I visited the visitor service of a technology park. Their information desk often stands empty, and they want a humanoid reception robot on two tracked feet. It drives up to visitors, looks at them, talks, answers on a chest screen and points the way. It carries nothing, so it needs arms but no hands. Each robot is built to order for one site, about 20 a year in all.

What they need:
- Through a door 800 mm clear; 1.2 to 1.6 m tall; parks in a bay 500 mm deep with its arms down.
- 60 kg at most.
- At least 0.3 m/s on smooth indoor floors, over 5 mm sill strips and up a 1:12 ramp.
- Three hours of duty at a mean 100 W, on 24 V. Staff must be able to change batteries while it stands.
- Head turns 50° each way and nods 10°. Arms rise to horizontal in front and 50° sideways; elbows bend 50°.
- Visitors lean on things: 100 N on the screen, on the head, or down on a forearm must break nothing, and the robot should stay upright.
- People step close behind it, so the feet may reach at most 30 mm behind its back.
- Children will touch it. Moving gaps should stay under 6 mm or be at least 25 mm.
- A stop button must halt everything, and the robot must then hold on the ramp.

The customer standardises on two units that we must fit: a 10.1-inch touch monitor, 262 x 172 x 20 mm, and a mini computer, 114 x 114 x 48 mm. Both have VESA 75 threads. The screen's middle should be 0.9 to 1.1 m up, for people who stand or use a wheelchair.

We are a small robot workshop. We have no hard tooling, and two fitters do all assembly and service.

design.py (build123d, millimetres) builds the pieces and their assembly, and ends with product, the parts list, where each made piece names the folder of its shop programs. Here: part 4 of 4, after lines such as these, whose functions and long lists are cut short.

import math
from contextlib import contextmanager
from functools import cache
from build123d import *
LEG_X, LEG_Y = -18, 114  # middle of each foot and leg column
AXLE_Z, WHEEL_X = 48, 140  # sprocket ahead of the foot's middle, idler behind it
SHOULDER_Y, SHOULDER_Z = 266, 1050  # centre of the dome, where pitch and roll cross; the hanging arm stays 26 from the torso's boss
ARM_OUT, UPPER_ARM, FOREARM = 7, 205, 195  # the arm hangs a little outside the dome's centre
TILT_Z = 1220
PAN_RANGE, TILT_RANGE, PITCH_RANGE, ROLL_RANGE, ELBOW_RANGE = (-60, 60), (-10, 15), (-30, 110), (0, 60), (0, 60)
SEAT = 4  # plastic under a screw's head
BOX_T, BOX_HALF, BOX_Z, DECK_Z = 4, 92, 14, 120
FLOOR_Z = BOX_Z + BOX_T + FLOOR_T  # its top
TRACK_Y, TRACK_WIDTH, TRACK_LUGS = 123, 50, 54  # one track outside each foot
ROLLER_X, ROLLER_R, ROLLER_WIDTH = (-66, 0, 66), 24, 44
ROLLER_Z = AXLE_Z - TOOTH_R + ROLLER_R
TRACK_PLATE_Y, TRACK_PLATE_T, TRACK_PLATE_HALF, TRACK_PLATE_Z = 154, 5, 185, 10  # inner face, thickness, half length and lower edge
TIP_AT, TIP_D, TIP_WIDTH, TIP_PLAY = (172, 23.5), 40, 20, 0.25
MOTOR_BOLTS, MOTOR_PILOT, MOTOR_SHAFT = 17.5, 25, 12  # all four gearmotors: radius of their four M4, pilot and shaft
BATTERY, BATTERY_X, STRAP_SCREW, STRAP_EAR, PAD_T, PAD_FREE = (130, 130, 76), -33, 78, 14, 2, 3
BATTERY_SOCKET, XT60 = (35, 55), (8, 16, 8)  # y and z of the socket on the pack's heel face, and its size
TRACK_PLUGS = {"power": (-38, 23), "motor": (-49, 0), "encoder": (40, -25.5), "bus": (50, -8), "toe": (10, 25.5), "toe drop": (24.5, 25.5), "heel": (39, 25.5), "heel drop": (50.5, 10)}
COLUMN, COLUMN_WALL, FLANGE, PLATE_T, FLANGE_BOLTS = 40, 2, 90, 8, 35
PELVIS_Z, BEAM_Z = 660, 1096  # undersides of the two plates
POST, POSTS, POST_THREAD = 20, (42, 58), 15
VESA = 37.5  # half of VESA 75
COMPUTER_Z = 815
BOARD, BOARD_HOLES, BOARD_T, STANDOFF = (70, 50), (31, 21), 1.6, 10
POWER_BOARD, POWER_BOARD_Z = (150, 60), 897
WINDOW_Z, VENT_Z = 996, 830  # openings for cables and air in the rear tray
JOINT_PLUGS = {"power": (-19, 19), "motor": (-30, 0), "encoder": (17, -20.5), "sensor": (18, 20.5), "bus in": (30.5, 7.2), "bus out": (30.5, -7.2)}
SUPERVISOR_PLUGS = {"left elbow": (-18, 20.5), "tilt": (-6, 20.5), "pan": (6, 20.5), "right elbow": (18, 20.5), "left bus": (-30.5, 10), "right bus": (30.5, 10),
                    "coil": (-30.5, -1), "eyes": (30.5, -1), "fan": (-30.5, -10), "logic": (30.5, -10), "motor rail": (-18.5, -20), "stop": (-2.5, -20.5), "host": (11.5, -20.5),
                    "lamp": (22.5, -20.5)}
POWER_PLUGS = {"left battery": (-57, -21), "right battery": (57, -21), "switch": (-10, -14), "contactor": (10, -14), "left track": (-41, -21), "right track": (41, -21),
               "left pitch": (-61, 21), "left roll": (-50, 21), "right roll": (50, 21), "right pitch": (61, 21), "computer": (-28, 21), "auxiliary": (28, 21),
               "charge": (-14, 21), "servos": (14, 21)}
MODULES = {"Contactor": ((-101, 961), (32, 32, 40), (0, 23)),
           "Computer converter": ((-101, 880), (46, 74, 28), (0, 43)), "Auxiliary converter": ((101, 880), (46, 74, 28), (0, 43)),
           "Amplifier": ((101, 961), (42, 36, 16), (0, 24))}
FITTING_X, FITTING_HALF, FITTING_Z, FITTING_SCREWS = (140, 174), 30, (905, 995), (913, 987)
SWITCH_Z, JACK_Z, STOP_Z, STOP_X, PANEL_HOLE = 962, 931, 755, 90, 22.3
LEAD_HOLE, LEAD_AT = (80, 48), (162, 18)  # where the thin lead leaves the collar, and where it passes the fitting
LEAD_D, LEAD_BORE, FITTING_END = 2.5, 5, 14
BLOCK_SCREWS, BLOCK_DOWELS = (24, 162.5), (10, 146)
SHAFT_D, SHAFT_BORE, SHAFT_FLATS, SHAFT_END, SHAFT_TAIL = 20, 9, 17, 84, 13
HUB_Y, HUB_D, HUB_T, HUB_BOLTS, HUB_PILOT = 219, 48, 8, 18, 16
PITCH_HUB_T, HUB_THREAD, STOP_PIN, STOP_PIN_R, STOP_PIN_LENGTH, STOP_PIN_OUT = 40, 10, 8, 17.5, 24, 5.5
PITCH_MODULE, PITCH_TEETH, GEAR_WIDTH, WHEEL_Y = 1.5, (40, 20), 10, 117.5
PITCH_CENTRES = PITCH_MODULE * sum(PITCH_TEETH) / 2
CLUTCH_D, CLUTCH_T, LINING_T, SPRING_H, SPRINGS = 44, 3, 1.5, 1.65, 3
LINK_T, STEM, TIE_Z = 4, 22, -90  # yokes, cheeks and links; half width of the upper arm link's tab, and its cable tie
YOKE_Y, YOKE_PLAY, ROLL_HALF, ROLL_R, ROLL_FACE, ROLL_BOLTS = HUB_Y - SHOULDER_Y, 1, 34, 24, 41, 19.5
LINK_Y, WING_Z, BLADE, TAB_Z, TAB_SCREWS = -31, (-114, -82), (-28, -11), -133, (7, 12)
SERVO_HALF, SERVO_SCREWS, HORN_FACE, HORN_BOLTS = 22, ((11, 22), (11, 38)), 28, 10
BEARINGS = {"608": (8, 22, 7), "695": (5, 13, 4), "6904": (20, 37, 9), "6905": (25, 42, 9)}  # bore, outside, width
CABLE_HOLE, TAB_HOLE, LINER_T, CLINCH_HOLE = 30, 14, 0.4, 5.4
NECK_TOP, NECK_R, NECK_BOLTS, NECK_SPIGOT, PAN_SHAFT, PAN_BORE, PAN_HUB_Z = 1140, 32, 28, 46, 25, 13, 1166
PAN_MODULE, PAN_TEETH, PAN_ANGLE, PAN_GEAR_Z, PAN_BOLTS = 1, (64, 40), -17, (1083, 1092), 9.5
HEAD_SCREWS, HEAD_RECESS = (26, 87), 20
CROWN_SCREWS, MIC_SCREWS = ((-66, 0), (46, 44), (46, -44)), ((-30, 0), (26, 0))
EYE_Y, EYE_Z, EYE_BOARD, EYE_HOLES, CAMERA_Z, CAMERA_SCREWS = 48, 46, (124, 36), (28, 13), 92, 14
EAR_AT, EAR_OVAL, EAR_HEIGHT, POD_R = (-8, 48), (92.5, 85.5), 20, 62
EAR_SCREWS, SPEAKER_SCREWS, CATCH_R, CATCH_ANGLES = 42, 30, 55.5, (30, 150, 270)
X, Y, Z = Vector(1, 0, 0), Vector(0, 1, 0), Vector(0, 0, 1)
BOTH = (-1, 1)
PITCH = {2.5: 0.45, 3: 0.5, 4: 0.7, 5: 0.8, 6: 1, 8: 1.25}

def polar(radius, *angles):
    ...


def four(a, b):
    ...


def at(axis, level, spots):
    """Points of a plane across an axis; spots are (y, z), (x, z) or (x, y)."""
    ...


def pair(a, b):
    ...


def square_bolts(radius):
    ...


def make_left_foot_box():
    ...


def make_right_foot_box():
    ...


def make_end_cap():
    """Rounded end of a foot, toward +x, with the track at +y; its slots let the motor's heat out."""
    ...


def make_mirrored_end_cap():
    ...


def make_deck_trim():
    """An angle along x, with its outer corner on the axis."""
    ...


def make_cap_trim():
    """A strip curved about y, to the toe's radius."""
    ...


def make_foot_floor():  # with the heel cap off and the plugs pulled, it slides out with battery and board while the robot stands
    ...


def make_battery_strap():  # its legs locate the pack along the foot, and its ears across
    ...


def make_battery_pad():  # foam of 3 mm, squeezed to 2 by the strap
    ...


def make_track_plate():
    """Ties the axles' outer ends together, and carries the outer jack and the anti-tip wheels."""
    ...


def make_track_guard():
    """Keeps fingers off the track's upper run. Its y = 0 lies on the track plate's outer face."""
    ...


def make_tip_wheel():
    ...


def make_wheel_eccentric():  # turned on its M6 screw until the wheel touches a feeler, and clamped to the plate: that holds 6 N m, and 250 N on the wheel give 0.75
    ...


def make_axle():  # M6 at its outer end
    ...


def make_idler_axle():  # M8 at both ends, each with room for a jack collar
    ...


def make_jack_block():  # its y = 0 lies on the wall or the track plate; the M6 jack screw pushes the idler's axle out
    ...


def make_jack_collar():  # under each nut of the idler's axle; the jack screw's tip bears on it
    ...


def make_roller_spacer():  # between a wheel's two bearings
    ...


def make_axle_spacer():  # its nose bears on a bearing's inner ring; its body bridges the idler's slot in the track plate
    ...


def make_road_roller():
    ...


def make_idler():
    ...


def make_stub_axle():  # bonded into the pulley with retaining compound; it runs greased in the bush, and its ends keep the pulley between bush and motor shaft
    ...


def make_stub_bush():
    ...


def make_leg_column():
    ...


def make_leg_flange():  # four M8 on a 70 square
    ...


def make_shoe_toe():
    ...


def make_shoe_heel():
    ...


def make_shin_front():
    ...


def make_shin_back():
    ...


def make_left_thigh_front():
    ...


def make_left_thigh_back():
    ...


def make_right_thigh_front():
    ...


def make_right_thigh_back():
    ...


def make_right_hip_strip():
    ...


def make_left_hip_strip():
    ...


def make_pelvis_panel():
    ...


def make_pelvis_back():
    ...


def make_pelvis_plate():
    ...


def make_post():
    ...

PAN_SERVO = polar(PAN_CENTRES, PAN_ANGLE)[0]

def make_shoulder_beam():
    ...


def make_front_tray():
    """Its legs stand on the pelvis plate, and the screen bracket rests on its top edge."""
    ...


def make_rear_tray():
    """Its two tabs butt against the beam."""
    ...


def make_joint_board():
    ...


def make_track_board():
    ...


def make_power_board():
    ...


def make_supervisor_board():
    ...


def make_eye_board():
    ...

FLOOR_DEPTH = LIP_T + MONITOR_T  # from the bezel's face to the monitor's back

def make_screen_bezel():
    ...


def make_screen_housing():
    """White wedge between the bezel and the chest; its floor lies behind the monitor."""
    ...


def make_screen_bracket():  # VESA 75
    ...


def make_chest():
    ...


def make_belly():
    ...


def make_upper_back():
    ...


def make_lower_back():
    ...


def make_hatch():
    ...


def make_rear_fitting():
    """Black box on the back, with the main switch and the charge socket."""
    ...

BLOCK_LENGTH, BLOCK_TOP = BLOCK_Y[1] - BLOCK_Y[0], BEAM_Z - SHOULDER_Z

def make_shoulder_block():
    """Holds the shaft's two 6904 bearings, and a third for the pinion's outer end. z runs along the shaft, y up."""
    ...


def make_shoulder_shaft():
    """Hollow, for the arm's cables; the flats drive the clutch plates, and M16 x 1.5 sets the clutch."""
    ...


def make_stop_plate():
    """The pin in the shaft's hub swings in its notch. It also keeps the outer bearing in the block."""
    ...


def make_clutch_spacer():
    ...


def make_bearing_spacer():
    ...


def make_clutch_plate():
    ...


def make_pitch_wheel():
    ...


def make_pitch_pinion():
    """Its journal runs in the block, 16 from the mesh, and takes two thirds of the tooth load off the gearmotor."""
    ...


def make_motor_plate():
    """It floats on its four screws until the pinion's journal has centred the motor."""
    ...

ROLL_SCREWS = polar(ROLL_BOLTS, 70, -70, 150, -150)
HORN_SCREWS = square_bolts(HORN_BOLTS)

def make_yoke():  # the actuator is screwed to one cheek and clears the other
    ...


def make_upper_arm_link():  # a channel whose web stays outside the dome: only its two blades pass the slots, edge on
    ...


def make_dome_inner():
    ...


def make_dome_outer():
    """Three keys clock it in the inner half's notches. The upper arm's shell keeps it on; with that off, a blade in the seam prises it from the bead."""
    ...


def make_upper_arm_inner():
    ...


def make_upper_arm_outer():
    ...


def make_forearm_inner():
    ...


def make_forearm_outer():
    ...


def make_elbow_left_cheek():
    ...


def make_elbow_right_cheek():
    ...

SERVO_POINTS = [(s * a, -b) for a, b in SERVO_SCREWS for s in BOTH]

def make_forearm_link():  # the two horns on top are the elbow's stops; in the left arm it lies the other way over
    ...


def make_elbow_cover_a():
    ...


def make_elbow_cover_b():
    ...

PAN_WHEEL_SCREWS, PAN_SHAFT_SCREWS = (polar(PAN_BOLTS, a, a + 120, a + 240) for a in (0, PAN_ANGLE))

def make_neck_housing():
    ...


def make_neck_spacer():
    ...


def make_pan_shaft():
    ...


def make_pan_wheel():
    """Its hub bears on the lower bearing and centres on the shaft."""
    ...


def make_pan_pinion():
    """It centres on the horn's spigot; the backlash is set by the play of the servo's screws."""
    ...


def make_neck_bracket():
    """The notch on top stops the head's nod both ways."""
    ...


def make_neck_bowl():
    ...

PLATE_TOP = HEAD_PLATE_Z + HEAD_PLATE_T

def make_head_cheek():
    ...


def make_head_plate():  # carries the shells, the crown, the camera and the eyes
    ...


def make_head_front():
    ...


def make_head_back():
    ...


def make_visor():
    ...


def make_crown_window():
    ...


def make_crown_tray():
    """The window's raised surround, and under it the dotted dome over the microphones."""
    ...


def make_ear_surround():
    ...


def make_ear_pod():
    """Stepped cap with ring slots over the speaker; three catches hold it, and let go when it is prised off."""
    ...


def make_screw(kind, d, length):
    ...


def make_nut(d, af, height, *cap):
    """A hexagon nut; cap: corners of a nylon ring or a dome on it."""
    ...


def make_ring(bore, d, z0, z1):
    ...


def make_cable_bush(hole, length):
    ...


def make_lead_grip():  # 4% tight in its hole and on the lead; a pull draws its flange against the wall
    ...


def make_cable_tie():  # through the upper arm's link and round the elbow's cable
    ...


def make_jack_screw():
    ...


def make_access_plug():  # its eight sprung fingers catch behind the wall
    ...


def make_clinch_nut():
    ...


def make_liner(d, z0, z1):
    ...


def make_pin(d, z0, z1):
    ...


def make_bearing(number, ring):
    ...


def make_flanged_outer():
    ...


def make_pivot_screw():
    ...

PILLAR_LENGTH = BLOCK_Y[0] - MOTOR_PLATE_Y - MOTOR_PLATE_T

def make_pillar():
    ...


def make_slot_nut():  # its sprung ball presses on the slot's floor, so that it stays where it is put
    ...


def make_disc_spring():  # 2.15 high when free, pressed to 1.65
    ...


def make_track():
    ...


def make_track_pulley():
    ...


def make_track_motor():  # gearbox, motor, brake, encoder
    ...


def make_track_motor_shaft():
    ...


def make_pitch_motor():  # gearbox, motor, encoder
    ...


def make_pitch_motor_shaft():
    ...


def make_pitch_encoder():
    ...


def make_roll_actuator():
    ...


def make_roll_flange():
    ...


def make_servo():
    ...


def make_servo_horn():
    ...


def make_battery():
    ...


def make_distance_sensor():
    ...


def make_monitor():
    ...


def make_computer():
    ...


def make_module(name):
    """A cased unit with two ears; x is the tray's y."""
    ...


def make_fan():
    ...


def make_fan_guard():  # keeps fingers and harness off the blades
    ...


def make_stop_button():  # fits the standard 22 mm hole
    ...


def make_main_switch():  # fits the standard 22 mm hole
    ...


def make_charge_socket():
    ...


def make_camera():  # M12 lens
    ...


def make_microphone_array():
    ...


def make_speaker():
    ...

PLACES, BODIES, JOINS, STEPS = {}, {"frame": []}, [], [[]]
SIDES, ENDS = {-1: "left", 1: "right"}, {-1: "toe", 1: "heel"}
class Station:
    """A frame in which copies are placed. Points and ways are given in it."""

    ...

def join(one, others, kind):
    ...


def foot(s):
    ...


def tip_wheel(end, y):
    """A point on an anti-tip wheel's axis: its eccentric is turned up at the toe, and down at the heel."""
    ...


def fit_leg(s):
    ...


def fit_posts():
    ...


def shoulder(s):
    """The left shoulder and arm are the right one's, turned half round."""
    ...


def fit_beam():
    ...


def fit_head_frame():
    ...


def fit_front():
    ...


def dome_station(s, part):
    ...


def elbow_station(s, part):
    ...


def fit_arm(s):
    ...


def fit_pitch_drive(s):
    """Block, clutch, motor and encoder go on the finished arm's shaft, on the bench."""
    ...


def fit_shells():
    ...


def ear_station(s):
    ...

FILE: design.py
def fit_head_shells():
    st = Station(Pos(0, 0, TILT_Z), "head")
    with st.group("face", -X * 130):
        shell = st.put("Head front")
        join(shell, [st.put("Visor", Location(), X * 20, -Z * 2)], "glue")
    st.put("Head back", Location(), X * 130)
    st.screws("Screw M4x10", at("z", PLATE_TOP + 5, four(*HEAD_SCREWS)), Z)
    for s in BOTH:
        ear = ear_station(s)
        surround = ear.put("Ear surround", Location(), Z * 10)
        ear.screws("Tapping screw 3.5x13", at("z", SEAT, pair(EAR_SCREWS, 0)), Z)
        ear.put("Speaker", Pos(0, 0, EAR_HEIGHT), Z * 25)
        ear.screws("Tapping screw 2.9x9.5", at("z", EAR_HEIGHT + 2, [(0, k * SPEAKER_SCREWS) for k in BOTH]), Z)
        join(surround, [ear.put("Ear pod", Pos(0, 0, EAR_HEIGHT), Z * 20)], "snap")


def fit_all():
    st = Station()
    for s, side in SIDES.items():
        with st.group(f"{side} leg", *([Y * 60] if s > 0 else [])):
            fit_leg(s)
    fit_posts()
    with st.group("beam", Z * 100):
        fit_beam()
    st.screws("Screw M5x20", at("z", BEAM_Z + PLATE_T, four(*POSTS)), Z)
    with st.group("head frame", Z * 60):
        fit_head_frame()
    wheel = Station(Pos(0, 0, PAN_GEAR_Z[0]) * Rot(0, 0, PAN_ANGLE), "neck")
    wheel.put("Pan wheel", Location(), -Z * 30)
    wheel.screws("Screw M3x20", at("z", 0, PAN_WHEEL_SCREWS), -Z)
    join("Pan wheel-1", [wheel.put("Neck cable bush", Location(), -Z * 95)], "press")
    fit_front()
    for s, side in SIDES.items():
        with st.group(f"{side} arm", -Z * 8, Y * s * 190):  # a tested module: in between the posts, and up on its dowels
            fit_arm(s)
            fit_pitch_drive(s)
        Station(shoulder(s)).screws("Screw M6x20", at("z", BLOCK_TOP + PLATE_T, pair(*BLOCK_SCREWS)), Z)
    fit_shells()
    fit_head_shells()


# Leads through the shoulder shafts are threaded on the bench, before their crimped contacts are clicked into the plugs; an arm comes off with them, unplugged at the boards.
# Leads to the head are threaded up the neck by their small plugs, and stay there: they unplug at eye board, camera, microphones, speakers and servo.
POWER, SIGNAL, MOTOR = "red rubber", "grey rubber", "black rubber"
WIRES = {1: POWER, -1: MOTOR}  # the two leads of a pair
FRAME = Station()


def end(copy, point, way, reach):
    """The end of a cable on a copy, and its first corner."""
    piece, _, k = copy.rpartition("-")
    st = Station(PLACES[piece][int(k) - 1], next(body for body, names in BODIES.items() if copy in names))
    return st.via(point, Vector(point) + way * reach)


def plug(number, socket, reach=16):
    return end(f"Joint board-{number}", (*JOINT_PLUGS[socket], BOARD_T + 6), Z, reach)


def supervisor(socket, reach=16):
    return end("Supervisor board-1", (*SUPERVISOR_PLUGS[socket], BOARD_T + 6), Z, reach)


def feed(socket, reach, aside=0):
    """A plug on the power board; the four XT60 stand higher than the rest."""
    x, y = POWER_PLUGS[socket]
    return end("Power board-1", (x + aside, y, BOARD_T + (16 if socket in list(POWER_PLUGS)[:4] else 9)), Z, reach)


def terminal(name, way, along, reach, height=14):
    """A terminal on that side of a unit on the rear tray, or on its face if way is Z."""
    wide, long, high = MODULES[name][1]
    point = (*along, high) if way == Z else (way.X * wide / 2 or along, way.Y * long / 2 or along, height)
    return end(f"{name}-1", point, way, reach)


def cable(d, finish, start, *rest):
    """From one end through its corners to the other. Corners are rounded, widely where it hangs outside; between two bodies it hangs in a free bow."""
    corners = start + [c for leg in rest[:-1] for c in leg] + rest[-1][::-1]
    legs = [b[1] - a[1] for a, b in zip(corners, corners[1:])]
    radii = [36 if p.X > 130 and PELVIS_Z < p.Z < FITTING_Z[0] else 3.5 * d for _, p in corners[1:]]
    cuts = [0, *(r * math.tan(math.radians(a.get_angle(b)) / 2) for r, a, b in zip(radii, legs, legs[1:])), 0]
    through = []
    for k, leg in enumerate(legs):
        (body, p), (following, q), way = corners[k], corners[k + 1], leg.normalized()
        share = min(1, leg.length / (cuts[k] + cuts[k + 1] + 0.01))
        for on, point, cut in ((body, p + way * cuts[k] * share, cuts[k]), (following, q - way * cuts[k + 1] * share, cuts[k + 1])):
            if (body == following or cut < 0.1) and (not through or (point - through[-1][1]).length > 1):
                through.append((on, point, way))
    return {"d": d, "finish": finish, "through": [[on, [round(v, 2) for v in p], [round(v, 3) for v in way]] for on, p, way in through]}


def leg_cables(s):
    k, st, side = 1 + (s > 0), foot(s), SIDES[s]
    under_deck, wall = DECK_Z - 16, 76
    socket = lambda name, top: end(f"Track board-{k}", (*TRACK_PLUGS[name], BOARD_T + 6), Z, top - FLOOR_Z - STANDOFF - 6)
    column = lambda x: st.via((x, s * 4, under_deck), (x, s * 4, PELVIS_Z))
    to_vent = lambda x, y, z: FRAME.via((LEG_X + x, s * y, PELVIS_Z + LEG_Y + 4 - y), (LEG_X + x, s * y, z), (66, s * y, z))
    to_toe = lambda side, z, x: st.via((50, side * wall, z), (x, side * wall, z))  # beside the battery
    motor, sensors = f"Track motor-{k}", [f"Distance sensor-{4 * k - n}" for n in (3, 2, 1, 0)]
    tail = lambda name, reach: end(name, (0, 0, -8), -Z, reach)
    # Every lead unplugs through the open heel, the pack's at its own socket; those of the heel sensors lie in loops, so that the cap comes 100 off before they are pulled
    return [cable(7, POWER, end(f"Battery-{k}", (BATTERY[0] / 2 + XT60[0], *BATTERY_SOCKET), X, 42), st.via((82, 20, under_deck)), column(3), to_vent(3, 38, VENT_Z - 8),
                  FRAME.via((108, s * 57, VENT_Z - 8)), feed(f"{side} battery", 28)),
            cable(6, POWER, socket("power", under_deck), column(-3.5), to_vent(-3.5, 39, VENT_Z + 2), FRAME.via((100, s * 41, VENT_Z + 2)), feed(f"{side} track", 28)),
            cable(4, SIGNAL, socket("bus", under_deck), column(-9), FRAME.via((LEG_X - 9, s * 86, PELVIS_Z + 32), (LEG_X - 9, s * 86, 760), (30, s * 88, 860), (30, s * 88, WINDOW_Z),
                                                                        (104, s * 88, WINDOW_Z)), plug(1 if s < 0 else 4, "bus out", 34)),
            cable(5, MOTOR, socket("motor", 70), to_toe(-s, 70, -146), end(motor, (-21, 0, -119), -X, 30)),
            cable(3, SIGNAL, socket("encoder", 60), to_toe(-s, 60, -140), end(motor, (0, 0, -139), -Z, 14)),
            cable(2.5, SIGNAL, socket("toe", 80), to_toe(-s, 80, -110), tail(sensors[0], 40)),
            cable(2.5, SIGNAL, socket("toe drop", 88), to_toe(s, 88, -108), tail(sensors[1], 14)),
            cable(2.5, SIGNAL, socket("heel", 62), st.via((48, -55, 84), (114, -60, 84)), tail(sensors[2], 36)),
            cable(2.5, SIGNAL, socket("heel drop", 56), st.via((112, 20, 56), (68, -s * 10, 92), (122, -s * 48, 96)), tail(sensors[3], 14))]


def arm_cables(s):
    k, side = 1 + (s > 0), SIDES[s]
    pitch, roll = (1, 2) if s < 0 else (4, 3)  # their boards
    dome, upper, lower = dome_station(s, "shoulder"), dome_station(s, "upper arm"), elbow_station(s, "forearm")
    window = lambda y, x=96, z=WINDOW_Z: FRAME.via((x, s * y, z), (36, s * y, z))
    shaft = lambda y, x, z: (FRAME.via((36, s * y, SHOULDER_Z - 20), (s * x, s * y, SHOULDER_Z + z), (s * x, s * (SHAFT_END - 14), SHOULDER_Z + z))
                             + dome.via((x, SHAFT_END - SHOULDER_Y, z), (x, -33, z)))
    socket = lambda z: end(f"Roll actuator-{k}", (-4, ROLL_R + 4, z), -X, 24)
    return [cable(3.5, MOTOR, plug(pitch, "motor", 30), FRAME.via((100, s * 40, 1011)), window(18, 76), end(f"Pitch motor-{k}", (0, s * 20, -76), Y * s, 6)),
            cable(2.5, SIGNAL, plug(pitch, "encoder", 42), window(12, 112), end(f"Pitch motor-{k}", (0, s * 15, -84), Y * s, 8)),
            cable(2.5, SIGNAL, plug(pitch, "sensor", 18), window(112, 88), FRAME.via((42, s * 88, 1030), (42, s * 88, 1062)), end(f"Pitch encoder-{k}", (s * 12, 12, 7), X * s, 10)),
            cable(3.5, MOTOR, plug(roll, "motor", 20), window(32, 90, WINDOW_Z - 8), shaft(32, 1.9, 1.2), socket(3)),
            cable(2.5, SIGNAL, plug(roll, "sensor", 38), window(38, 100), shaft(38, 0, -2.2), socket(-3)),
            cable(3.5, MOTOR, supervisor(f"{side} elbow", 20), window(26, 90, WINDOW_Z + 4), shaft(26, -1.9, 1.2), dome.via((-12, -27, 29), (-12, 0, 29), (-12, 33, 29)),
                  upper.via((-6, 33, -4), (0, 26, -34), (0, LINK_Y + LINK_T + 2, -54), (0, LINK_Y + LINK_T + 2, TIE_Z - 12), (0, ARM_OUT, -113), (0, ARM_OUT, TAB_Z - 7)),
                  lower.via((0, 0, 44), (-s * 33, 0, 20)), end(f"Servo-{k + 2}", (s * 15, -10, 0), X * s, 18)),
            cable(3.5, SIGNAL, supervisor(f"{side} bus", 38), plug(roll, "bus in", 38)),
            cable(3.5, SIGNAL, plug(roll, "bus out"), plug(pitch, "bus in")),
            cable(4, POWER, feed(f"{side} roll", 35), plug(roll, "power", 44)),
            cable(4, POWER, feed(f"{side} pitch", 40), FRAME.via((114, s * 58, 1000)), plug(pitch, "power", 44))]


def head_cables():
    neck, head = Station(Pos(0, 0, TILT_Z), "neck"), Station(Pos(0, 0, TILT_Z), "head")
    lanes = polar(3.8, 0, 55, 110, 170, 225, 252, 279, 306)
    bore = lambda n: FRAME.via((*lanes[n], 1058), (*lanes[n], PAN_GEAR_Z[0] - 8)) + neck.via((*lanes[n], PAN_GEAR_Z[0] - TILT_Z), (*lanes[n], -36))
    bow = lambda y: neck.via((-26, y, -32), (-62, y, -32)) + head.via((-62, y, 14), (-30, y, 14))
    from_back = lambda y, x, z=2: FRAME.via((x, y, WINDOW_Z + z), (38, y, WINDOW_Z + z), (38, y, 1040))
    from_computer = lambda y: (end("Computer-1", (y, -57, 17), -Y, 28), FRAME.via((-36, y, 900), (-36, y, 1040)))
    speaker = lambda s, w: (head.via((-30, s * 12, EAR_AT[1] + w), (-10, s * 80, EAR_AT[1] + w)), end(f"Speaker-{1 + (s > 0)}", (-s * 8, 2 * w, -17), -Z, 18))
    return [cable(3.5, MOTOR, supervisor("pan", 34), end("Servo-1", (15, -10, 0), X, 24)),
            cable(3.5, MOTOR, supervisor("tilt", 24), from_back(-6, 94, 5), bore(0)[:-1], neck.via((*lanes[0], -42)), end("Servo-2", (-15, -10, 0), -X, 12)),
            cable(2.5, SIGNAL, supervisor("eyes", 26), from_back(5, 96), bore(1), bow(6), head.via((-30, 0, EYE_Z)), end("Eye board-1", (0, 0, -6), -Z, 20)),
            cable(3.2, SIGNAL, *from_computer(6), bore(2), bow(2), head.via((-30, 0, CAMERA_Z)), end("Camera-1", (0, 0, 0), -Z, 20)),
            cable(3.2, SIGNAL, *from_computer(-6), bore(3), bow(-2), head.via((-30, 0, 60), (0, 0, 85)), end("Microphone array-1", (0, 0, 5), -Z, 20)),
            *[cable(1.4, WIRES[w], terminal("Amplifier", -X, 8 + 3 * s + w, 30, 11), FRAME.via((84, 46, 972 + 3 * s + w)), from_back(1.6 * s + 0.8 * w, 84), bore(n), bow(s * 12 + w), *speaker(s, w))
              for n, (s, w) in enumerate(four(1, 1), 4)]]


def torso_cables():
    across = lambda y, z: end("Computer-1", (y, COMPUTER_Z - z, 0), -Z, 60)
    x, y = LEAD_AT
    # The leads to the hatch lie in loops, so that it comes off far enough to unplug them
    return [*[cable(4.5, POWER, feed("switch", 40 + 3 * w, 3.6 * w), FRAME.via((120 + 3 * w, -72, POWER_BOARD_Z), (120 + 3 * w, -72, SWITCH_Z + 4 * w)),
                    FRAME.via((FITTING_X[1] - 26, 0, SWITCH_Z + 4 * w), (120 + 3 * w, 0, SWITCH_Z + 4 * w))) for w in BOTH],
            cable(3.5, POWER, feed("charge", 42), FRAME.via((116, 66, 895), (122, 66, JACK_Z)), end("Charge socket-1", (0, 0, -13), -Z, 38)),
            *[cable(4.5, POWER, feed("contactor", 26 + 3 * w, 3.6 * w), FRAME.via((104 + 3 * w, -42, 905), (92, -46, 955 + 4 * w)), terminal("Contactor", X, 4 * w - 6, 20, 24)) for w in BOTH],
            cable(2.5, SIGNAL, supervisor("coil", 18), terminal("Contactor", X, 6, 20, 33)),
            cable(4, SIGNAL, supervisor("stop", 24), FRAME.via((94, -40, 922), (94, -40, 812), (70, -34, VENT_Z - 18), (30, -20, VENT_Z - 18), (30, 0, 790)),
                  end("Stop button-1", (0, 0, -36), -Z, 24)),
            cable(5, POWER, feed("servos", 24), supervisor("motor rail", 27)),
            *[cable(4.5, POWER, feed(name, 24), FRAME.via((96, s * 52, 895)), terminal(f"{name.title()} converter", X * -s, 1, 18, 24)) for s, name in ((-1, "computer"), (1, "auxiliary"))],
            cable(4, POWER, terminal("Computer converter", X, -28, 44), FRAME.via((69, -32, VENT_Z - 6)), across(-16, VENT_Z - 6)),
            cable(3, POWER, terminal("Auxiliary converter", Y, -14, 8), terminal("Amplifier", -Y, -14, 8)),
            cable(3, POWER, terminal("Auxiliary converter", -X, 28, 26, 22), FRAME.via((92, 46, 930)), supervisor("logic", 22)),
            cable(3.5, POWER, terminal("Auxiliary converter", -X, -28, 42), FRAME.via((69, 36, VENT_Z - 6), (0, 36, VENT_Z - 6), (0, 20, 900), (-70, 6, 960)),
                  end("Monitor-1", (FLOOR_DEPTH, 6, 0), X, 30)),
            cable(6, SIGNAL, end("Computer-1", (-20, -57, 20), -Y, 60), end("Monitor-1", (FLOOR_DEPTH, -6, 0), X, 45)),
            cable(3.5, SIGNAL, supervisor("host", 24), FRAME.via((94, 40, 922), (94, 40, 812), (70, 30, VENT_Z - 20)), across(6, VENT_Z - 20)),
            cable(3, SIGNAL, terminal("Amplifier", -X, -8, 20, 8), FRAME.via((96, 38, 935), (96, 38, VENT_Z + 12), (66, 38, VENT_Z + 12), (66, 18, VENT_Z - 2)), across(18, VENT_Z - 2)),
            *[cable(1.4, WIRES[w], end("Supervisor board-1", Vector(*SUPERVISOR_PLUGS["fan"], BOARD_T + 6) + Y * w, Z, 26 + w), end("Fan-1", (-20, -30, 7 - w), -Y, 14)) for w in BOTH],
            cable(LEAD_D, MOTOR, supervisor("lamp", 46), FRAME.via((120, -30, 1030), (112, 44, 1060), (*LEAD_HOLE, 1100), (*LEAD_HOLE, 1153), (131, 44, 1132), (156, 32, 1085), (x, y, 1030), (x, y, 870),
                                                                (190, 35, 830), (215, 0, 770), (165, -35, 730), (140, -25, 800), (x, -y, 860), (x, -y, 945), (x - 8, -y, SWITCH_Z)),
                  FRAME.via((x - 8, -10, SWITCH_Z)))]


# Rails, all on the power board with their blade fuses
#   24 V battery    two LiFePO4 packs of 10 Ah, 20 A each, and the main switch; the charge socket joins through a 5 A fuse and a diode, so that it is dead without a charger
#   24 V switched   behind the main switch: both converters, the contactor (50 A), and one core of the servos' lead to the supervisor board, which measures the packs by it
#   24 V motors     behind the contactor, 32 A at peak: track boards, joint boards and servos; the supervisor precharges it through 4.7 ohm before it closes the contactor
# and from these
#   24 V run, 0.6 A   from the motor rail through the stop button's second contact, down the bus cables: track brakes, the track bridges' enable, and the arms' relays
#   19 V, 5 A       computer converter: the computer, whose USB feeds camera and microphones
#   12 V, 5 A       auxiliary converter: monitor, amplifier, and the supervisor board with fan, eyes, the switch's lamp and, through the first stop contact, the coils of contactor and precharge relay
#   5 V             made on each board, for its controller, encoders and sensors
# Loads
#   track motors (9 A peak), brakes, encoders, four distance sensors each   track boards in the feet; power and RS-485 bus come down the leg columns
#   shoulder pitch motors (2.5 A peak) and their two encoders     joint boards 1 and 4, through the rear tray's windows
#   shoulder roll actuators (2.5 A peak) and encoders             joint boards 2 and 3, through the shoulder shafts
#   elbow, pan and tilt servos (1 A peak)                         supervisor board, motor rail and bus in one lead; through the shoulder shafts and the pan shaft
#   stop button, contactor coil, fan, eyes, lamp (the thin lead)  supervisor board, which also reads both stop contacts, the motor rail and the charger, and biases the bus
#   speakers                                                      amplifier, through the pan shaft
# Either stop contact alone applies the track brakes, shuts the track bridges off, and shorts the shoulder motors, so that raised arms sink at a few degrees a second.
def cables():
    return [*leg_cables(-1), *leg_cables(1), *arm_cables(-1), *arm_cables(1), *head_cables(), *torso_cables()]


# ================================================================ what the pieces are
STEEL, FREE_STEEL, ALLOY, SHEET_ALLOY, NYLON = "mild steel S235", "free-cutting steel 11SMnPb30", "aluminium 6061-T6", "aluminium 5052-H32", "PA12"
WHITE, BLACK, VISOR_TINT = "white paint", "black paint", "#1c2024 clear"
MADE = {
    (STEEL, BLACK): ("Left foot box", "Right foot box", "Foot floor", "Battery strap", "Track plate", "Leg column", "Leg flange"),
    (NYLON, BLACK): ("End cap", "Mirrored end cap", "Left hip strip", "Right hip strip", "Pelvis panel", "Pelvis back", "Screen bezel", "Hatch", "Rear fitting", "Dome inner", "Dome outer", "Elbow cover A",
        "Elbow cover B", "Ear surround", "Ear pod"),
    (NYLON, WHITE): ("Shoe toe", "Shoe heel", "Shin front", "Shin back", "Left thigh front", "Left thigh back", "Right thigh front", "Right thigh back",
        "Belly", "Chest", "Lower back", "Upper back", "Screen housing", "Upper arm inner", "Upper arm outer", "Forearm inner",
        "Forearm outer", "Neck bowl", "Head front", "Head back"),
    (NYLON, "#d8d4dc paint"): ("Crown tray",),
    ("acrylic", VISOR_TINT): ("Visor",),
    ("PC", "clear"): ("Crown window",),
    (FREE_STEEL, "zinc steel"): ("Axle", "Idler axle", "Axle spacer", "Roller spacer", "Jack collar"),
    (FREE_STEEL, "blackened steel"): ("Wheel eccentric",),
    (STEEL, "blackened steel"): ("Jack block",),
    (STEEL, "zinc steel"): ("Upper arm link",),
    (FREE_STEEL, "steel"): ("Stub axle", "Clutch spacer", "Bearing spacer", "Neck spacer"),
    ("steel C45", "steel"): ("Shoulder shaft", "Pitch wheel", "Pitch pinion", "Pan pinion"),
    (STEEL, "steel"): ("Clutch plate",),
    ("acetal (POM)", "black plastic"): ("Road roller", "Idler", "Tip wheel"),
    ("brass C360", "brass"): ("Stub bush",),
    ("foam", "dark grey foam"): ("Battery pad",),
    (ALLOY, "aluminium"): ("Pelvis plate", "Shoulder beam", "Shoulder block", "Motor plate", "Stop plate", "Neck housing", "Pan shaft", "Pan wheel"),
    ("aluminium 6063-T6", "aluminium"): ("Post", "Deck trim", "Cap trim"),
    (SHEET_ALLOY, "aluminium"): ("Front tray", "Rear tray", "Screen bracket", "Yoke", "Elbow left cheek", "Elbow right cheek", "Forearm link", "Neck bracket",
        "Head cheek"),
    (SHEET_ALLOY, BLACK): ("Head plate", "Track guard"),
    ("FR4", "green plastic"): ("Joint board", "Track board", "Power board", "Supervisor board"),
    ("FR4", "black plastic"): ("Eye board",),
}
STANDARD = {
    "Screw M2.5x8": "ISO4762 M2.5x8", "Screw M3x6": "ISO7380 M3x6", "Screw M3x8": "ISO7380 M3x8", "Screw M3x10": "ISO7380 M3x10", "Screw M3x12": "ISO7380 M3x12",
    "Screw M3x20": "ISO4762 M3x20", "Screw M4x8": "ISO7380 M4x8", "Screw M4x10": "ISO7380 M4x10", "Screw M4x12": "ISO7380 M4x12", "Screw M4x16": "ISO7380 M4x16",
    "Screw M5x6": "ISO4762 M5x6", "Screw M5x8": "ISO7380 M5x8", "Screw M5x12": "ISO4762 M5x12", "Screw M5x20": "ISO4762 M5x20", "Screw M6x20": "ISO4762 M6x20", "Screw M8x12": "ISO4762 M8x12",
    "Screw M8x16": "ISO4762 M8x16", "Tapping screw 2.9x9.5": "TAPPING 2.9x9.5", "Tapping screw 3.5x13": "TAPPING 3.5x13", "Tapping screw 3.5x19": "TAPPING 3.5x19",
    "Tapping screw 3.5x25": "TAPPING 3.5x25", "Screw M6x30": "ISO7380 M6x30", "Jack screw": "ISO4026 M6x40", "Thin nut M6": "ISO4035 M6",
    "Washer M8": "ISO7089 M8", "Lock nut M8": "ISO7040 M8", "Lock nut M6": "ISO7040 M6", "Lock nut M4": "ISO10511 M4", "Clutch nut": "ISO4035 M16x1.5", "Socket nut": "ISO4035 M8x1",
    "Set screw": "ISO4026 M4x5", "Dowel": "ISO2338 4x12", "Stop pin": "ISO2338 8x24", "Clinch nut M4": "CLINCH M4",
    "Standoff": "STANDOFF M3x10", "Insert M3": "INSERT M3x6", "Insert M4": "INSERT M4x8", "Charge socket": "JACK 5.5x2.1",
    **{f"Bearing 608 {ring}": "BEARING 608" for ring in ("outer", "inner")},
}


def threads(d, points, way, depth, male=False, pitch=None):
    return [{"male": male, "d": d, "pitch": pitch or PITCH[d], "from": list(Vector(p)), "to": list(Vector(p) + way * depth)} for p in points]


def bought(name, grams, finish="black plastic", material=None, **more):
    return {"bought": name, "grams": grams, "finish": finish, **({"material": material} if material else {}), **more}


# The brakes hold 121 N at the floor without any help from friction: 2.9 times the pull of a 1:12 ramp. They stop the robot from 0.4 m/s in 34 mm on the level and 53 mm down
# that ramp; its 4 J are less than would pitch it over. Under power they are released, and the controller gives way to a push of over 50 N and keeps to 1.4 m/s2.
TRACK_MOTOR = "DC gear motor 24 V 80 W 30:1 with encoder and spring-applied brake of 0.08 N m"
PITCH_MOTOR = "DC gear motor 24 V 20 W 100:1 with encoder"
# Roll, elbow and neck are limited in current and can be driven back: beyond their peak torque they give way to a visitor, as far as their hard stops.
ROLL_ACTUATOR = "geared actuator 24 V 20 W 200:1, back-drivable, with absolute output encoder"
BUS_SERVO = "RS-485 bus servo 24 V 10 W 250:1, 2 N m, back-drivable, with current limit and 12-bit output encoder"
PITCH_ENCODER = "hollow-shaft absolute magnetic encoder 5 V, 12 bit, bore 13"
MOTOR_THREADS = threads(4, at("z", 0, square_bolts(MOTOR_BOLTS)), -Z, 8)
ORIGIN = [(0, 0, 0)]
UNITS = {
    "Track": bought("rubber track with T10 teeth, 810 x 50, treaded", 380, "black rubber", "rubber NR"),
    "Track pulley": bought("flanged timing pulley T10, 25 teeth, 50 wide, bore 12 with keyway", 480, "black anodised aluminium", ALLOY),
    "Track motor": bought(TRACK_MOTOR, 1150, "steel", threads=MOTOR_THREADS),
    "Track motor shaft": bought(TRACK_MOTOR, 42, "steel", "steel C45"),
    "Pitch motor": bought(PITCH_MOTOR, 560, "steel", threads=MOTOR_THREADS),
    "Pitch motor shaft": bought(PITCH_MOTOR, 38, "steel", "steel C45"),
    "Pitch encoder": bought(PITCH_ENCODER, 18),
    "Pitch encoder ring": bought(PITCH_ENCODER, 8, "steel", "stainless steel 304"),
    "Roll actuator": bought(ROLL_ACTUATOR, 400, "black anodised aluminium", threads=threads(3, at("z", ROLL_HALF, ROLL_SCREWS), -Z, 6)),
    "Roll flange": bought(ROLL_ACTUATOR, 35, "steel", "steel C45", threads=threads(3, at("z", ROLL_FACE, HORN_SCREWS), -Z, 5.6)),
    "Servo": bought(BUS_SERVO, 155, "black anodised aluminium", threads=[t for s in BOTH for t in threads(3, at("z", s * SERVO_HALF, SERVO_POINTS), Z * -s, 6)]),
    "Servo horn": bought(BUS_SERVO, 10, "aluminium", ALLOY, threads=threads(3, at("z", HORN_FACE, HORN_SCREWS), -Z, 5.6)),
    **{f"Bearing {n} {ring}": bought(f"sealed ball bearing {n}-2RS {' x '.join(map(str, BEARINGS[n]))}", grams, "steel", "bearing steel 100Cr6")
       for n in ("6904", "6905") for ring, grams in (("outer", 27), ("inner", 13))},
    **{f"Bearing 695 {ring}": bought("flanged ball bearing F695-2RS 5 x 13 x 4", grams, "steel", "bearing steel 100Cr6") for ring, grams in (("outer", 2), ("inner", 0.8))},
    "Access plug": bought("snap-in brass hole plug for a 20 mm hole", 5, "brass", "brass C260"),
    "Battery": bought("LiFePO4 battery pack 24 V 10 Ah with protection board, thermistor, 20 A fuse and XT60 socket", 2300, "blue plastic"),
    "Distance sensor": bought("time-of-flight distance sensor 5 V 0.1 W, I2C with shutdown pin", 6),
    "Monitor": bought("10.1 inch touch monitor 12 V 8 W, VESA 75", 850, "#1c1c26 plastic", threads=threads(4, at("x", FLOOR_DEPTH, four(VESA, VESA)), -X, 8)),
    "Computer": bought("mini computer 19 V 45 W, VESA 75", 900, "dark grey paint", threads=threads(4, at("z", 0, four(VESA, VESA)), Z, 8)),
    "Contactor": bought("DC contactor 24 V 50 A, coil 12 V 3 W", 130),
    "Computer converter": bought("DC-DC converter 24 V to 19 V 5 A", 190, "aluminium"),
    "Auxiliary converter": bought("DC-DC converter 24 V to 12 V 5 A", 190, "aluminium"),
    "Amplifier": bought("stereo amplifier 12 V 2 x 5 W", 45, "aluminium"),
    "Fan": bought("fan 60 x 15, 12 V 1.5 W", 35),
    "Fan guard": bought("finger guard for a 60 mm fan", 12, "zinc steel", STEEL),
    "Stop button": bought("emergency stop button 22 mm, latching, two closed contacts 24 V 5 A", 45, "red plastic", threads=threads(22, ORIGIN, -Z, 16, True, 1)),
    "Main switch": bought("main switch 22 mm, latching, 24 V 40 A, with 12 V lamp", 40, threads=threads(22, ORIGIN, -Z, 12, True, 1)),
    "Panel nut": bought("panel nut M22 x 1", 5, "nickel", "brass C360", threads=threads(22, ORIGIN, Z, 4, pitch=1)),
    "Camera": bought("USB camera 5 V 1 W with M12 lens, 4 mm", 20, threads=threads(2.5, at("z", 0, four(CAMERA_SCREWS, CAMERA_SCREWS)), Z, 6)),
    "Microphone array": bought("USB array of four microphones 5 V 1 W", 35, threads=threads(3, at("z", 0, MIC_SCREWS), Z, 7)),
    "Speaker": bought("loudspeaker 50 mm, 4 ohm 5 W", 50),
    "Pivot screw": bought("shoulder screw 5 x 10, M4", 3, "steel", "alloy steel 42CrMo4", threads=threads(4, ORIGIN, -Z, LINK_T, True)),
    "Pillar": bought("hexagon pillar M5 x 35, male and female", 12, "zinc steel", FREE_STEEL, threads=threads(5, ORIGIN, -Z, 8, True) + threads(5, [(0, 0, PILLAR_LENGTH)], -Z, 10)),
    "Slot nut": bought("slot nut M5 for slot 6, with spring ball", 3, "zinc steel", STEEL, threads=threads(5, [(0, 0, 1.2)], -Z, 4.5)),
    "Disc spring": bought("disc spring DIN 2093 31.5 x 16.3 x 1.25", 6, "blackened steel", "spring steel"),
    "Clutch lining": bought("organic clutch lining 44 x 20.4 x 1.5, friction 0.35 dry", 3, "brown plastic", "phenolic laminate"),
    "Leg cable bush": bought("cable grommet bush for a 30 mm hole", 1, material="PA6"),
    "Small cable bush": bought("cable grommet bush for a 14 mm hole", 0.3, material="PA6"),
    "Lead grip": bought("strain relief grommet for a 5 mm hole and a 2.5 mm cable", 0.2, "black rubber", "rubber NR"),
    "Cable tie": bought("cable tie 2.5 x 150", 0.4, material="PA6"),
    "Shoulder cable bush": bought("PTFE cable bush, tube 9 x 0.4", 3, "white plastic", "PTFE"),
    "Neck cable bush": bought("PTFE cable bush, tube 12 x 0.4", 3, "white plastic", "PTFE"),
    "Dome nut M8": {"bought": "DIN1587 M8", "finish": "brass"},
}


def hinge(name, on, moves, point, axis, limits=None):
    return {"name": name, "type": "hinge", "on": on, "moves": moves, "at": list(point), "axis": list(axis), **({"range": list(limits)} if limits else {})}

def motion():
    """Joints, couples and drives. Copies count from the left; the first servo pans the head and the second tilts it."""
    joints = [hinge("neck pan", "frame", "neck", (0, 0, NECK_TOP), Z, PAN_RANGE), hinge("pan pinion", "frame", "pan pinion", (*PAN_SERVO, BEAM_Z), Z),
              hinge("neck tilt", "neck", "head", (0, 0, TILT_Z), Y, TILT_RANGE)]
    couples = [{"follows": "pan pinion", "drive": "neck pan", "ratio": -PAN_TEETH[0] / PAN_TEETH[1], "between": ["Pan pinion-1", "Pan wheel-1"]}]
    drives = [{"joint": "neck pan", "by": ["Servo-1", "Servo horn-1"], "rated": 1.5, "peak": 4, "speed": 60},
              {"joint": "neck tilt", "by": ["Servo-2", "Servo horn-2"], "rated": 2, "peak": 4, "speed": 45}]
    for k, (s, side) in enumerate(SIDES.items(), 1):
        track_y, centre = s * (LEG_Y + TRACK_Y), (0, s * SHOULDER_Y, SHOULDER_Z)
        joints += [hinge(f"{side} track", "frame", f"{side} sprocket", (LEG_X - WHEEL_X, track_y, AXLE_Z), -Y),
                   hinge(f"{side} idler", "frame", f"{side} idler", (LEG_X + WHEEL_X, track_y, AXLE_Z), -Y),
                   *[hinge(f"{side} roller {n}", "frame", f"{side} roller {n}", (LEG_X + x, track_y, ROLLER_Z), -Y) for n, x in enumerate(ROLLER_X, 1)],
                   *[hinge(f"{side} {name} wheel", "frame", f"{side} {name} wheel", foot(s).point(tip_wheel(n, s * (TRACK_PLATE_Y + TIP_WIDTH))), -Y) for n, name in ENDS.items()],
                   hinge(f"{side} shoulder pitch", "frame", f"{side} shoulder", centre, Y, PITCH_RANGE),
                   hinge(f"{side} pinion", "frame", f"{side} pinion", (0, s * WHEEL_Y, SHOULDER_Z - PITCH_CENTRES), Y),
                   hinge(f"{side} shoulder roll", f"{side} shoulder", f"{side} upper arm", centre, X * s, ROLL_RANGE),
                   hinge(f"{side} elbow", f"{side} upper arm", f"{side} forearm", (0, s * (SHOULDER_Y + ARM_OUT), SHOULDER_Z - UPPER_ARM), Y, ELBOW_RANGE)]
        wheels = {f"{side} idler": f"Idler-{k}"} | {f"{side} roller {n}": f"Road roller-{3 * k - 3 + n}" for n in (1, 2, 3)}
        couples += [{"follows": joint, "drive": f"{side} track", "between": [wheel, f"Track pulley-{k}"], "belt": f"Track-{k}"} for joint, wheel in wheels.items()]
        couples += [{"follows": f"{side} pinion", "drive": f"{side} shoulder pitch", "ratio": -PITCH_TEETH[0] / PITCH_TEETH[1], "between": [f"Pitch pinion-{k}", f"Pitch wheel-{k}"]}]
        drives += [{"joint": f"{side} track", "by": [f"Track motor-{k}", f"Track motor shaft-{k}"], "rated": 4, "peak": 8, "speed": 570, "brake": True},
                   {"joint": f"{side} shoulder pitch", "by": [f"Pitch motor-{k}", f"Pitch motor shaft-{k}"], "rated": 8, "peak": 14, "speed": 45},
                   {"joint": f"{side} shoulder roll", "by": [f"Roll actuator-{k}", f"Roll flange-{k}"], "rated": 8, "peak": 14, "speed": 45},
                   {"joint": f"{side} elbow", "by": [f"Servo-{k + 2}", f"Servo horn-{k + 2}"], "rated": 2, "peak": 4, "speed": 60}]
    return {"joints": joints, "couples": couples, "drives": drives}


def copies(piece, shape):
    return [place * shape for place in PLACES[piece]]


if __name__ == "__main__":
    fit_all()
    assembly = Compound(children=[
        *copies("Left foot box", make_left_foot_box()),  # Left foot box
        *copies("Right foot box", make_right_foot_box()),  # Right foot box
        *copies("Foot floor", make_foot_floor()),  # Foot floor
        *copies("Battery strap", make_battery_strap()),  # Battery strap
        *copies("Track plate", make_track_plate()),  # Track plate
        *copies("Leg column", make_leg_column()),  # Leg column
        *copies("Leg flange", make_leg_flange()),  # Leg flange
        *copies("End cap", make_end_cap()),  # End cap
        *copies("Mirrored end cap", make_mirrored_end_cap()),  # Mirrored end cap
        *copies("Left hip strip", make_left_hip_strip()),  # Left hip strip
        *copies("Right hip strip", make_right_hip_strip()),  # Right hip strip
        *copies("Pelvis panel", make_pelvis_panel()),  # Pelvis panel
        *copies("Pelvis back", make_pelvis_back()),  # Pelvis back
        *copies("Screen bezel", make_screen_bezel()),  # Screen bezel
        *copies("Hatch", make_hatch()),  # Hatch
        *copies("Rear fitting", make_rear_fitting()),  # Rear fitting
        *copies("Dome inner", make_dome_inner()),  # Dome inner
        *copies("Dome outer", make_dome_outer()),  # Dome outer
        *copies("Elbow cover A", make_elbow_cover_a()),  # Elbow cover A
        *copies("Elbow cover B", make_elbow_cover_b()),  # Elbow cover B
        *copies("Ear surround", make_ear_surround()),  # Ear surround
        *copies("Ear pod", make_ear_pod()),  # Ear pod
        *copies("Shoe toe", make_shoe_toe()),  # Shoe toe
        *copies("Shoe heel", make_shoe_heel()),  # Shoe heel
        *copies("Shin front", make_shin_front()),  # Shin front
        *copies("Shin back", make_shin_back()),  # Shin back
        *copies("Left thigh front", make_left_thigh_front()),  # Left thigh front
        *copies("Left thigh back", make_left_thigh_back()),  # Left thigh back
        *copies("Right thigh front", make_right_thigh_front()),  # Right thigh front
        *copies("Right thigh back", make_right_thigh_back()),  # Right thigh back
        *copies("Belly", make_belly()),  # Belly
        *copies("Chest", make_chest()),  # Chest
        *copies("Lower back", make_lower_back()),  # Lower back
        *copies("Upper back", make_upper_back()),  # Upper back
        *copies("Screen housing", make_screen_housing()),  # Screen housing
        *copies("Upper arm inner", make_upper_arm_inner()),  # Upper arm inner
        *copies("Upper arm outer", make_upper_arm_outer()),  # Upper arm outer
        *copies("Forearm inner", make_forearm_inner()),  # Forearm inner
        *copies("Forearm outer", make_forearm_outer()),  # Forearm outer
        *copies("Neck bowl", make_neck_bowl()),  # Neck bowl
        *copies("Head front", make_head_front()),  # Head front
        *copies("Head back", make_head_back()),  # Head back
        *copies("Crown tray", make_crown_tray()),  # Crown tray
        *copies("Visor", make_visor()),  # Visor
        *copies("Crown window", make_crown_window()),  # Crown window
        *copies("Axle", make_axle()),  # Axle
        *copies("Idler axle", make_idler_axle()),  # Idler axle
        *copies("Wheel eccentric", make_wheel_eccentric()),  # Wheel eccentric
        *copies("Axle spacer", make_axle_spacer()),  # Axle spacer
        *copies("Roller spacer", make_roller_spacer()),  # Roller spacer
        *copies("Jack collar", make_jack_collar()),  # Jack collar
        *copies("Jack block", make_jack_block()),  # Jack block
        *copies("Upper arm link", make_upper_arm_link()),  # Upper arm link
        *copies("Stub axle", make_stub_axle()),  # Stub axle
        *copies("Clutch spacer", make_clutch_spacer()),  # Clutch spacer
        *copies("Bearing spacer", make_bearing_spacer()),  # Bearing spacer
        *copies("Neck spacer", make_neck_spacer()),  # Neck spacer
        *copies("Shoulder shaft", make_shoulder_shaft()),  # Shoulder shaft
        *copies("Pitch wheel", make_pitch_wheel()),  # Pitch wheel
        *copies("Pitch pinion", make_pitch_pinion()),  # Pitch pinion
        *copies("Pan pinion", make_pan_pinion()),  # Pan pinion
        *copies("Clutch plate", make_clutch_plate()),  # Clutch plate
        *copies("Road roller", make_road_roller()),  # Road roller
        *copies("Idler", make_idler()),  # Idler
        *copies("Tip wheel", make_tip_wheel()),  # Tip wheel
        *copies("Stub bush", make_stub_bush()),  # Stub bush
        *copies("Battery pad", make_battery_pad()),  # Battery pad
        *copies("Pelvis plate", make_pelvis_plate()),  # Pelvis plate
        *copies("Shoulder beam", make_shoulder_beam()),  # Shoulder beam
        *copies("Shoulder block", make_shoulder_block()),  # Shoulder block
        *copies("Motor plate", make_motor_plate()),  # Motor plate
        *copies("Stop plate", make_stop_plate()),  # Stop plate
        *copies("Neck housing", make_neck_housing()),  # Neck housing
        *copies("Pan shaft", make_pan_shaft()),  # Pan shaft
        *copies("Pan wheel", make_pan_wheel()),  # Pan wheel
        *copies("Post", make_post()),  # Post
        *copies("Deck trim", make_deck_trim()),  # Deck trim
        *copies("Cap trim", make_cap_trim()),  # Cap trim
        *copies("Front tray", make_front_tray()),  # Front tray
        *copies("Rear tray", make_rear_tray()),  # Rear tray
        *copies("Screen bracket", make_screen_bracket()),  # Screen bracket
        *copies("Yoke", make_yoke()),  # Yoke
        *copies("Elbow left cheek", make_elbow_left_cheek()),  # Elbow left cheek
        *copies("Elbow right cheek", make_elbow_right_cheek()),  # Elbow right cheek
        *copies("Forearm link", make_forearm_link()),  # Forearm link
        *copies("Neck bracket", make_neck_bracket()),  # Neck bracket
        *copies("Head cheek", make_head_cheek()),  # Head cheek
        *copies("Head plate", make_head_plate()),  # Head plate
        *copies("Track guard", make_track_guard()),  # Track guard
        *copies("Joint board", make_joint_board()),  # Joint board
        *copies("Track board", make_track_board()),  # Track board
        *copies("Power board", make_power_board()),  # Power board
        *copies("Supervisor board", make_supervisor_board()),  # Supervisor board
        *copies("Eye board", make_eye_board()),  # Eye board
        *copies("Track", make_track()),  # Track
        *copies("Track pulley", make_track_pulley()),  # Track pulley
        *copies("Access plug", make_access_plug()),  # Access plug
        *copies("Jack screw", make_jack_screw()),  # Jack screw
        *copies("Track motor", make_track_motor()),  # Track motor
        *copies("Track motor shaft", make_track_motor_shaft()),  # Track motor shaft
        *copies("Pitch motor", make_pitch_motor()),  # Pitch motor
        *copies("Pitch motor shaft", make_pitch_motor_shaft()),  # Pitch motor shaft
        *copies("Pitch encoder", make_pitch_encoder()),  # Pitch encoder
        *copies("Roll actuator", make_roll_actuator()),  # Roll actuator
        *copies("Roll flange", make_roll_flange()),  # Roll flange
        *copies("Servo", make_servo()),  # Servo
        *copies("Servo horn", make_servo_horn()),  # Servo horn
        *copies("Battery", make_battery()),  # Battery
        *copies("Distance sensor", make_distance_sensor()),  # Distance sensor
        *copies("Monitor", make_monitor()),  # Monitor
        *copies("Computer", make_computer()),  # Computer
        *copies("Fan", make_fan()),  # Fan
        *copies("Fan guard", make_fan_guard()),  # Fan guard
        *copies("Lead grip", make_lead_grip()),  # Lead grip
        *copies("Cable tie", make_cable_tie()),  # Cable tie
        *copies("Stop button", make_stop_button()),  # Stop button
        *copies("Main switch", make_main_switch()),  # Main switch
        *copies("Charge socket", make_charge_socket()),  # Charge socket
        *copies("Camera", make_camera()),  # Camera
        *copies("Microphone array", make_microphone_array()),  # Microphone array
        *copies("Speaker", make_speaker()),  # Speaker
        *copies("Pivot screw", make_pivot_screw()),  # Pivot screw
        *copies("Pillar", make_pillar()),  # Pillar
        *copies("Slot nut", make_slot_nut()),  # Slot nut
        *copies("Disc spring", make_disc_spring()),  # Disc spring
        *copies("Contactor", make_module("Contactor")),  # Contactor
        *copies("Computer converter", make_module("Computer converter")),  # Computer converter
        *copies("Auxiliary converter", make_module("Auxiliary converter")),  # Auxiliary converter
        *copies("Amplifier", make_module("Amplifier")),  # Amplifier
        *copies("Pitch encoder ring", make_ring(SHAFT_TAIL + 0.04, 19, 0.5, 9.5)),  # Pitch encoder ring
        *copies("Clutch lining", make_ring(SHAFT_D + 0.4, CLUTCH_D, 0, LINING_T)),  # Clutch lining
        *copies("Standoff", make_ring(3, 4.2, 0, STANDOFF)),  # Standoff
        *copies("Insert M3", make_ring(3, 4, -6, 0)),  # Insert M3
        *copies("Insert M4", make_ring(4, 5, -8, 0)),  # Insert M4
        *copies("Washer M8", make_ring(8.4, 16, 0, 1.6)),  # Washer M8
        *copies("Leg cable bush", make_cable_bush(CABLE_HOLE, BOX_T)),  # Leg cable bush
        *copies("Small cable bush", make_cable_bush(TAB_HOLE, LINK_T)),  # Small cable bush
        *copies("Shoulder cable bush", make_liner(SHAFT_BORE, SHAFT_END, HUB_Y + 3)),  # Shoulder cable bush
        *copies("Neck cable bush", make_liner(PAN_BORE - 1, 0, PAN_HUB_Z + 3 - PAN_GEAR_Z[0])),  # Neck cable bush
        *copies("Dowel", make_pin(4, 0, 12)),  # Dowel
        *copies("Set screw", make_pin(4, -5, 0)),  # Set screw
        *copies("Clutch nut", make_nut(16, 24, 8)),  # Clutch nut
        *copies("Panel nut", make_nut(22, 26, 4)),  # Panel nut
        *copies("Socket nut", make_nut(8, 13, 4)),  # Socket nut
        *copies("Stop pin", make_pin(STOP_PIN, 0, STOP_PIN_LENGTH)),  # Stop pin
        *copies("Clinch nut M4", make_clinch_nut()),  # Clinch nut M4
        *copies("Lock nut M4", make_nut(4, 7, 3.2, (2, 3.2), (3.3, 3.2), (2.8, 5), (2, 5))),  # Lock nut M4
        *copies("Lock nut M8", make_nut(8, 13, 6.8, (4, 6.8), (6.1, 6.8), (5.2, 9.2), (4, 9.2))),  # Lock nut M8
        *copies("Lock nut M6", make_nut(6, 10, 5.2, (3, 5.2), (4.7, 5.2), (4, 7), (3, 7))),  # Lock nut M6
        *copies("Thin nut M6", make_nut(6, 10, 3)),  # Thin nut M6
        *copies("Dome nut M8", make_nut(8, 13, 6.5, (4, 6.5), (6.25, 6.5), (6.25, 16, 6.2), (0, 16), (0, 9.6), (4, 9.6))),  # Dome nut M8
        *copies("Bearing 608 outer", make_bearing("608", "outer")),  # Bearing 608 outer
        *copies("Bearing 608 inner", make_bearing("608", "inner")),  # Bearing 608 inner
        *copies("Bearing 695 outer", make_flanged_outer()),  # Bearing 695 outer
        *copies("Bearing 695 inner", make_bearing("695", "inner")),  # Bearing 695 inner
        *copies("Bearing 6904 outer", make_bearing("6904", "outer")),  # Bearing 6904 outer
        *copies("Bearing 6904 inner", make_bearing("6904", "inner")),  # Bearing 6904 inner
        *copies("Bearing 6905 outer", make_bearing("6905", "outer")),  # Bearing 6905 outer
        *copies("Bearing 6905 inner", make_bearing("6905", "inner")),  # Bearing 6905 inner
        *copies("Screw M2.5x8", make_screw("ISO4762", 2.5, 8)),  # Screw M2.5x8
        *copies("Screw M3x6", make_screw("ISO7380", 3, 6)),  # Screw M3x6
        *copies("Screw M3x8", make_screw("ISO7380", 3, 8)),  # Screw M3x8
        *copies("Screw M3x10", make_screw("ISO7380", 3, 10)),  # Screw M3x10
        *copies("Screw M3x12", make_screw("ISO7380", 3, 12)),  # Screw M3x12
        *copies("Screw M3x20", make_screw("ISO4762", 3, 20)),  # Screw M3x20
        *copies("Screw M4x8", make_screw("ISO7380", 4, 8)),  # Screw M4x8
        *copies("Screw M4x10", make_screw("ISO7380", 4, 10)),  # Screw M4x10
        *copies("Screw M4x12", make_screw("ISO7380", 4, 12)),  # Screw M4x12
        *copies("Screw M4x16", make_screw("ISO7380", 4, 16)),  # Screw M4x16
        *copies("Screw M5x6", make_screw("ISO4762", 5, 6)),  # Screw M5x6
        *copies("Screw M5x8", make_screw("ISO7380", 5, 8)),  # Screw M5x8
        *copies("Screw M5x12", make_screw("ISO4762", 5, 12)),  # Screw M5x12
        *copies("Screw M5x20", make_screw("ISO4762", 5, 20)),  # Screw M5x20
        *copies("Screw M6x20", make_screw("ISO4762", 6, 20)),  # Screw M6x20
        *copies("Screw M6x30", make_screw("ISO7380", 6, 30)),  # Screw M6x30
        *copies("Screw M8x12", make_screw("ISO4762", 8, 12)),  # Screw M8x12
        *copies("Screw M8x16", make_screw("ISO4762", 8, 16)),  # Screw M8x16
        *copies("Tapping screw 2.9x9.5", make_screw("TAPPING", 2.9, 9.5)),  # Tapping screw 2.9x9.5
        *copies("Tapping screw 3.5x13", make_screw("TAPPING", 3.5, 13)),  # Tapping screw 3.5x13
        *copies("Tapping screw 3.5x19", make_screw("TAPPING", 3.5, 19)),  # Tapping screw 3.5x19
        *copies("Tapping screw 3.5x25", make_screw("TAPPING", 3.5, 25)),  # Tapping screw 3.5x25
    ])

    product = {
        "name": "Humanoid reception robot",
        "yearly": 20,
        "pieces": {**{name: {"folder": name.lower().replace(" ", "_"), "material": material, "finish": finish} for (material, finish), names in MADE.items() for name in names},
                   **{name: {"bought": size} for name, size in STANDARD.items()}, **UNITS},
        "bodies": BODIES,
        "joins": JOINS,
        **motion(),
        "tools": [{"on": f"Forearm outer-{k}", "at": [0, s * (SHOULDER_Y + ARM_OUT), SHOULDER_Z - UPPER_ARM - FOREARM], "payload_kg": 0} for k, s in enumerate(BOTH, 1)],
        "rolls": {"along": [-1, 0, 0], "wheels": [[f"{side} track", f"Track pulley-{k}"] for k, side in enumerate(SIDES.values(), 1)]},
        "cables": cables(),
        "order": STEPS[0],
        "show": [{"move": {"roll": 300}, "seconds": 1.5},
                 {"light": True, "seconds": 0.3},
                 {"move": {"neck pan": 40, "neck tilt": 12, "left shoulder pitch": 100, "left elbow": 55}, "seconds": 2.3},
                 {"move": {"neck tilt": -10, "left shoulder roll": 35, "left elbow": 15}, "seconds": 0.9},
                 {"move": {"neck pan": -45, "neck tilt": 0, "left shoulder pitch": 30, "left shoulder roll": 0, "left elbow": 40,
                           "right shoulder pitch": 65, "right shoulder roll": 50, "right elbow": 35}, "seconds": 1.7},
                 {"move": {"neck pan": 0, "left shoulder pitch": 0, "left elbow": 0, "right shoulder pitch": 0, "right shoulder roll": 0, "right elbow": 0}, "seconds": 1.6}],
        # They are what the pieces must bear. The feet are too short to stand them: with its tracks blocked or braked, it tips over the rear wheels at 87 N on the screen, 68 N on the head.
        "spec": {"size": [None, 692, 1400], "grams": 45000, "volts": 24, "watts": 100, "run_hours": 3,
                 "loads": [{"on": "Monitor-1", "newtons": 100, "way": [1, 0, 0]}, {"on": "Head front-1", "newtons": 100, "way": [1, 0, 0]},
                           {"on": "Forearm outer-1", "newtons": 100, "way": [0, 0, -1]}, {"joint": "left shoulder roll", "newton_metres": 14}]},
    }
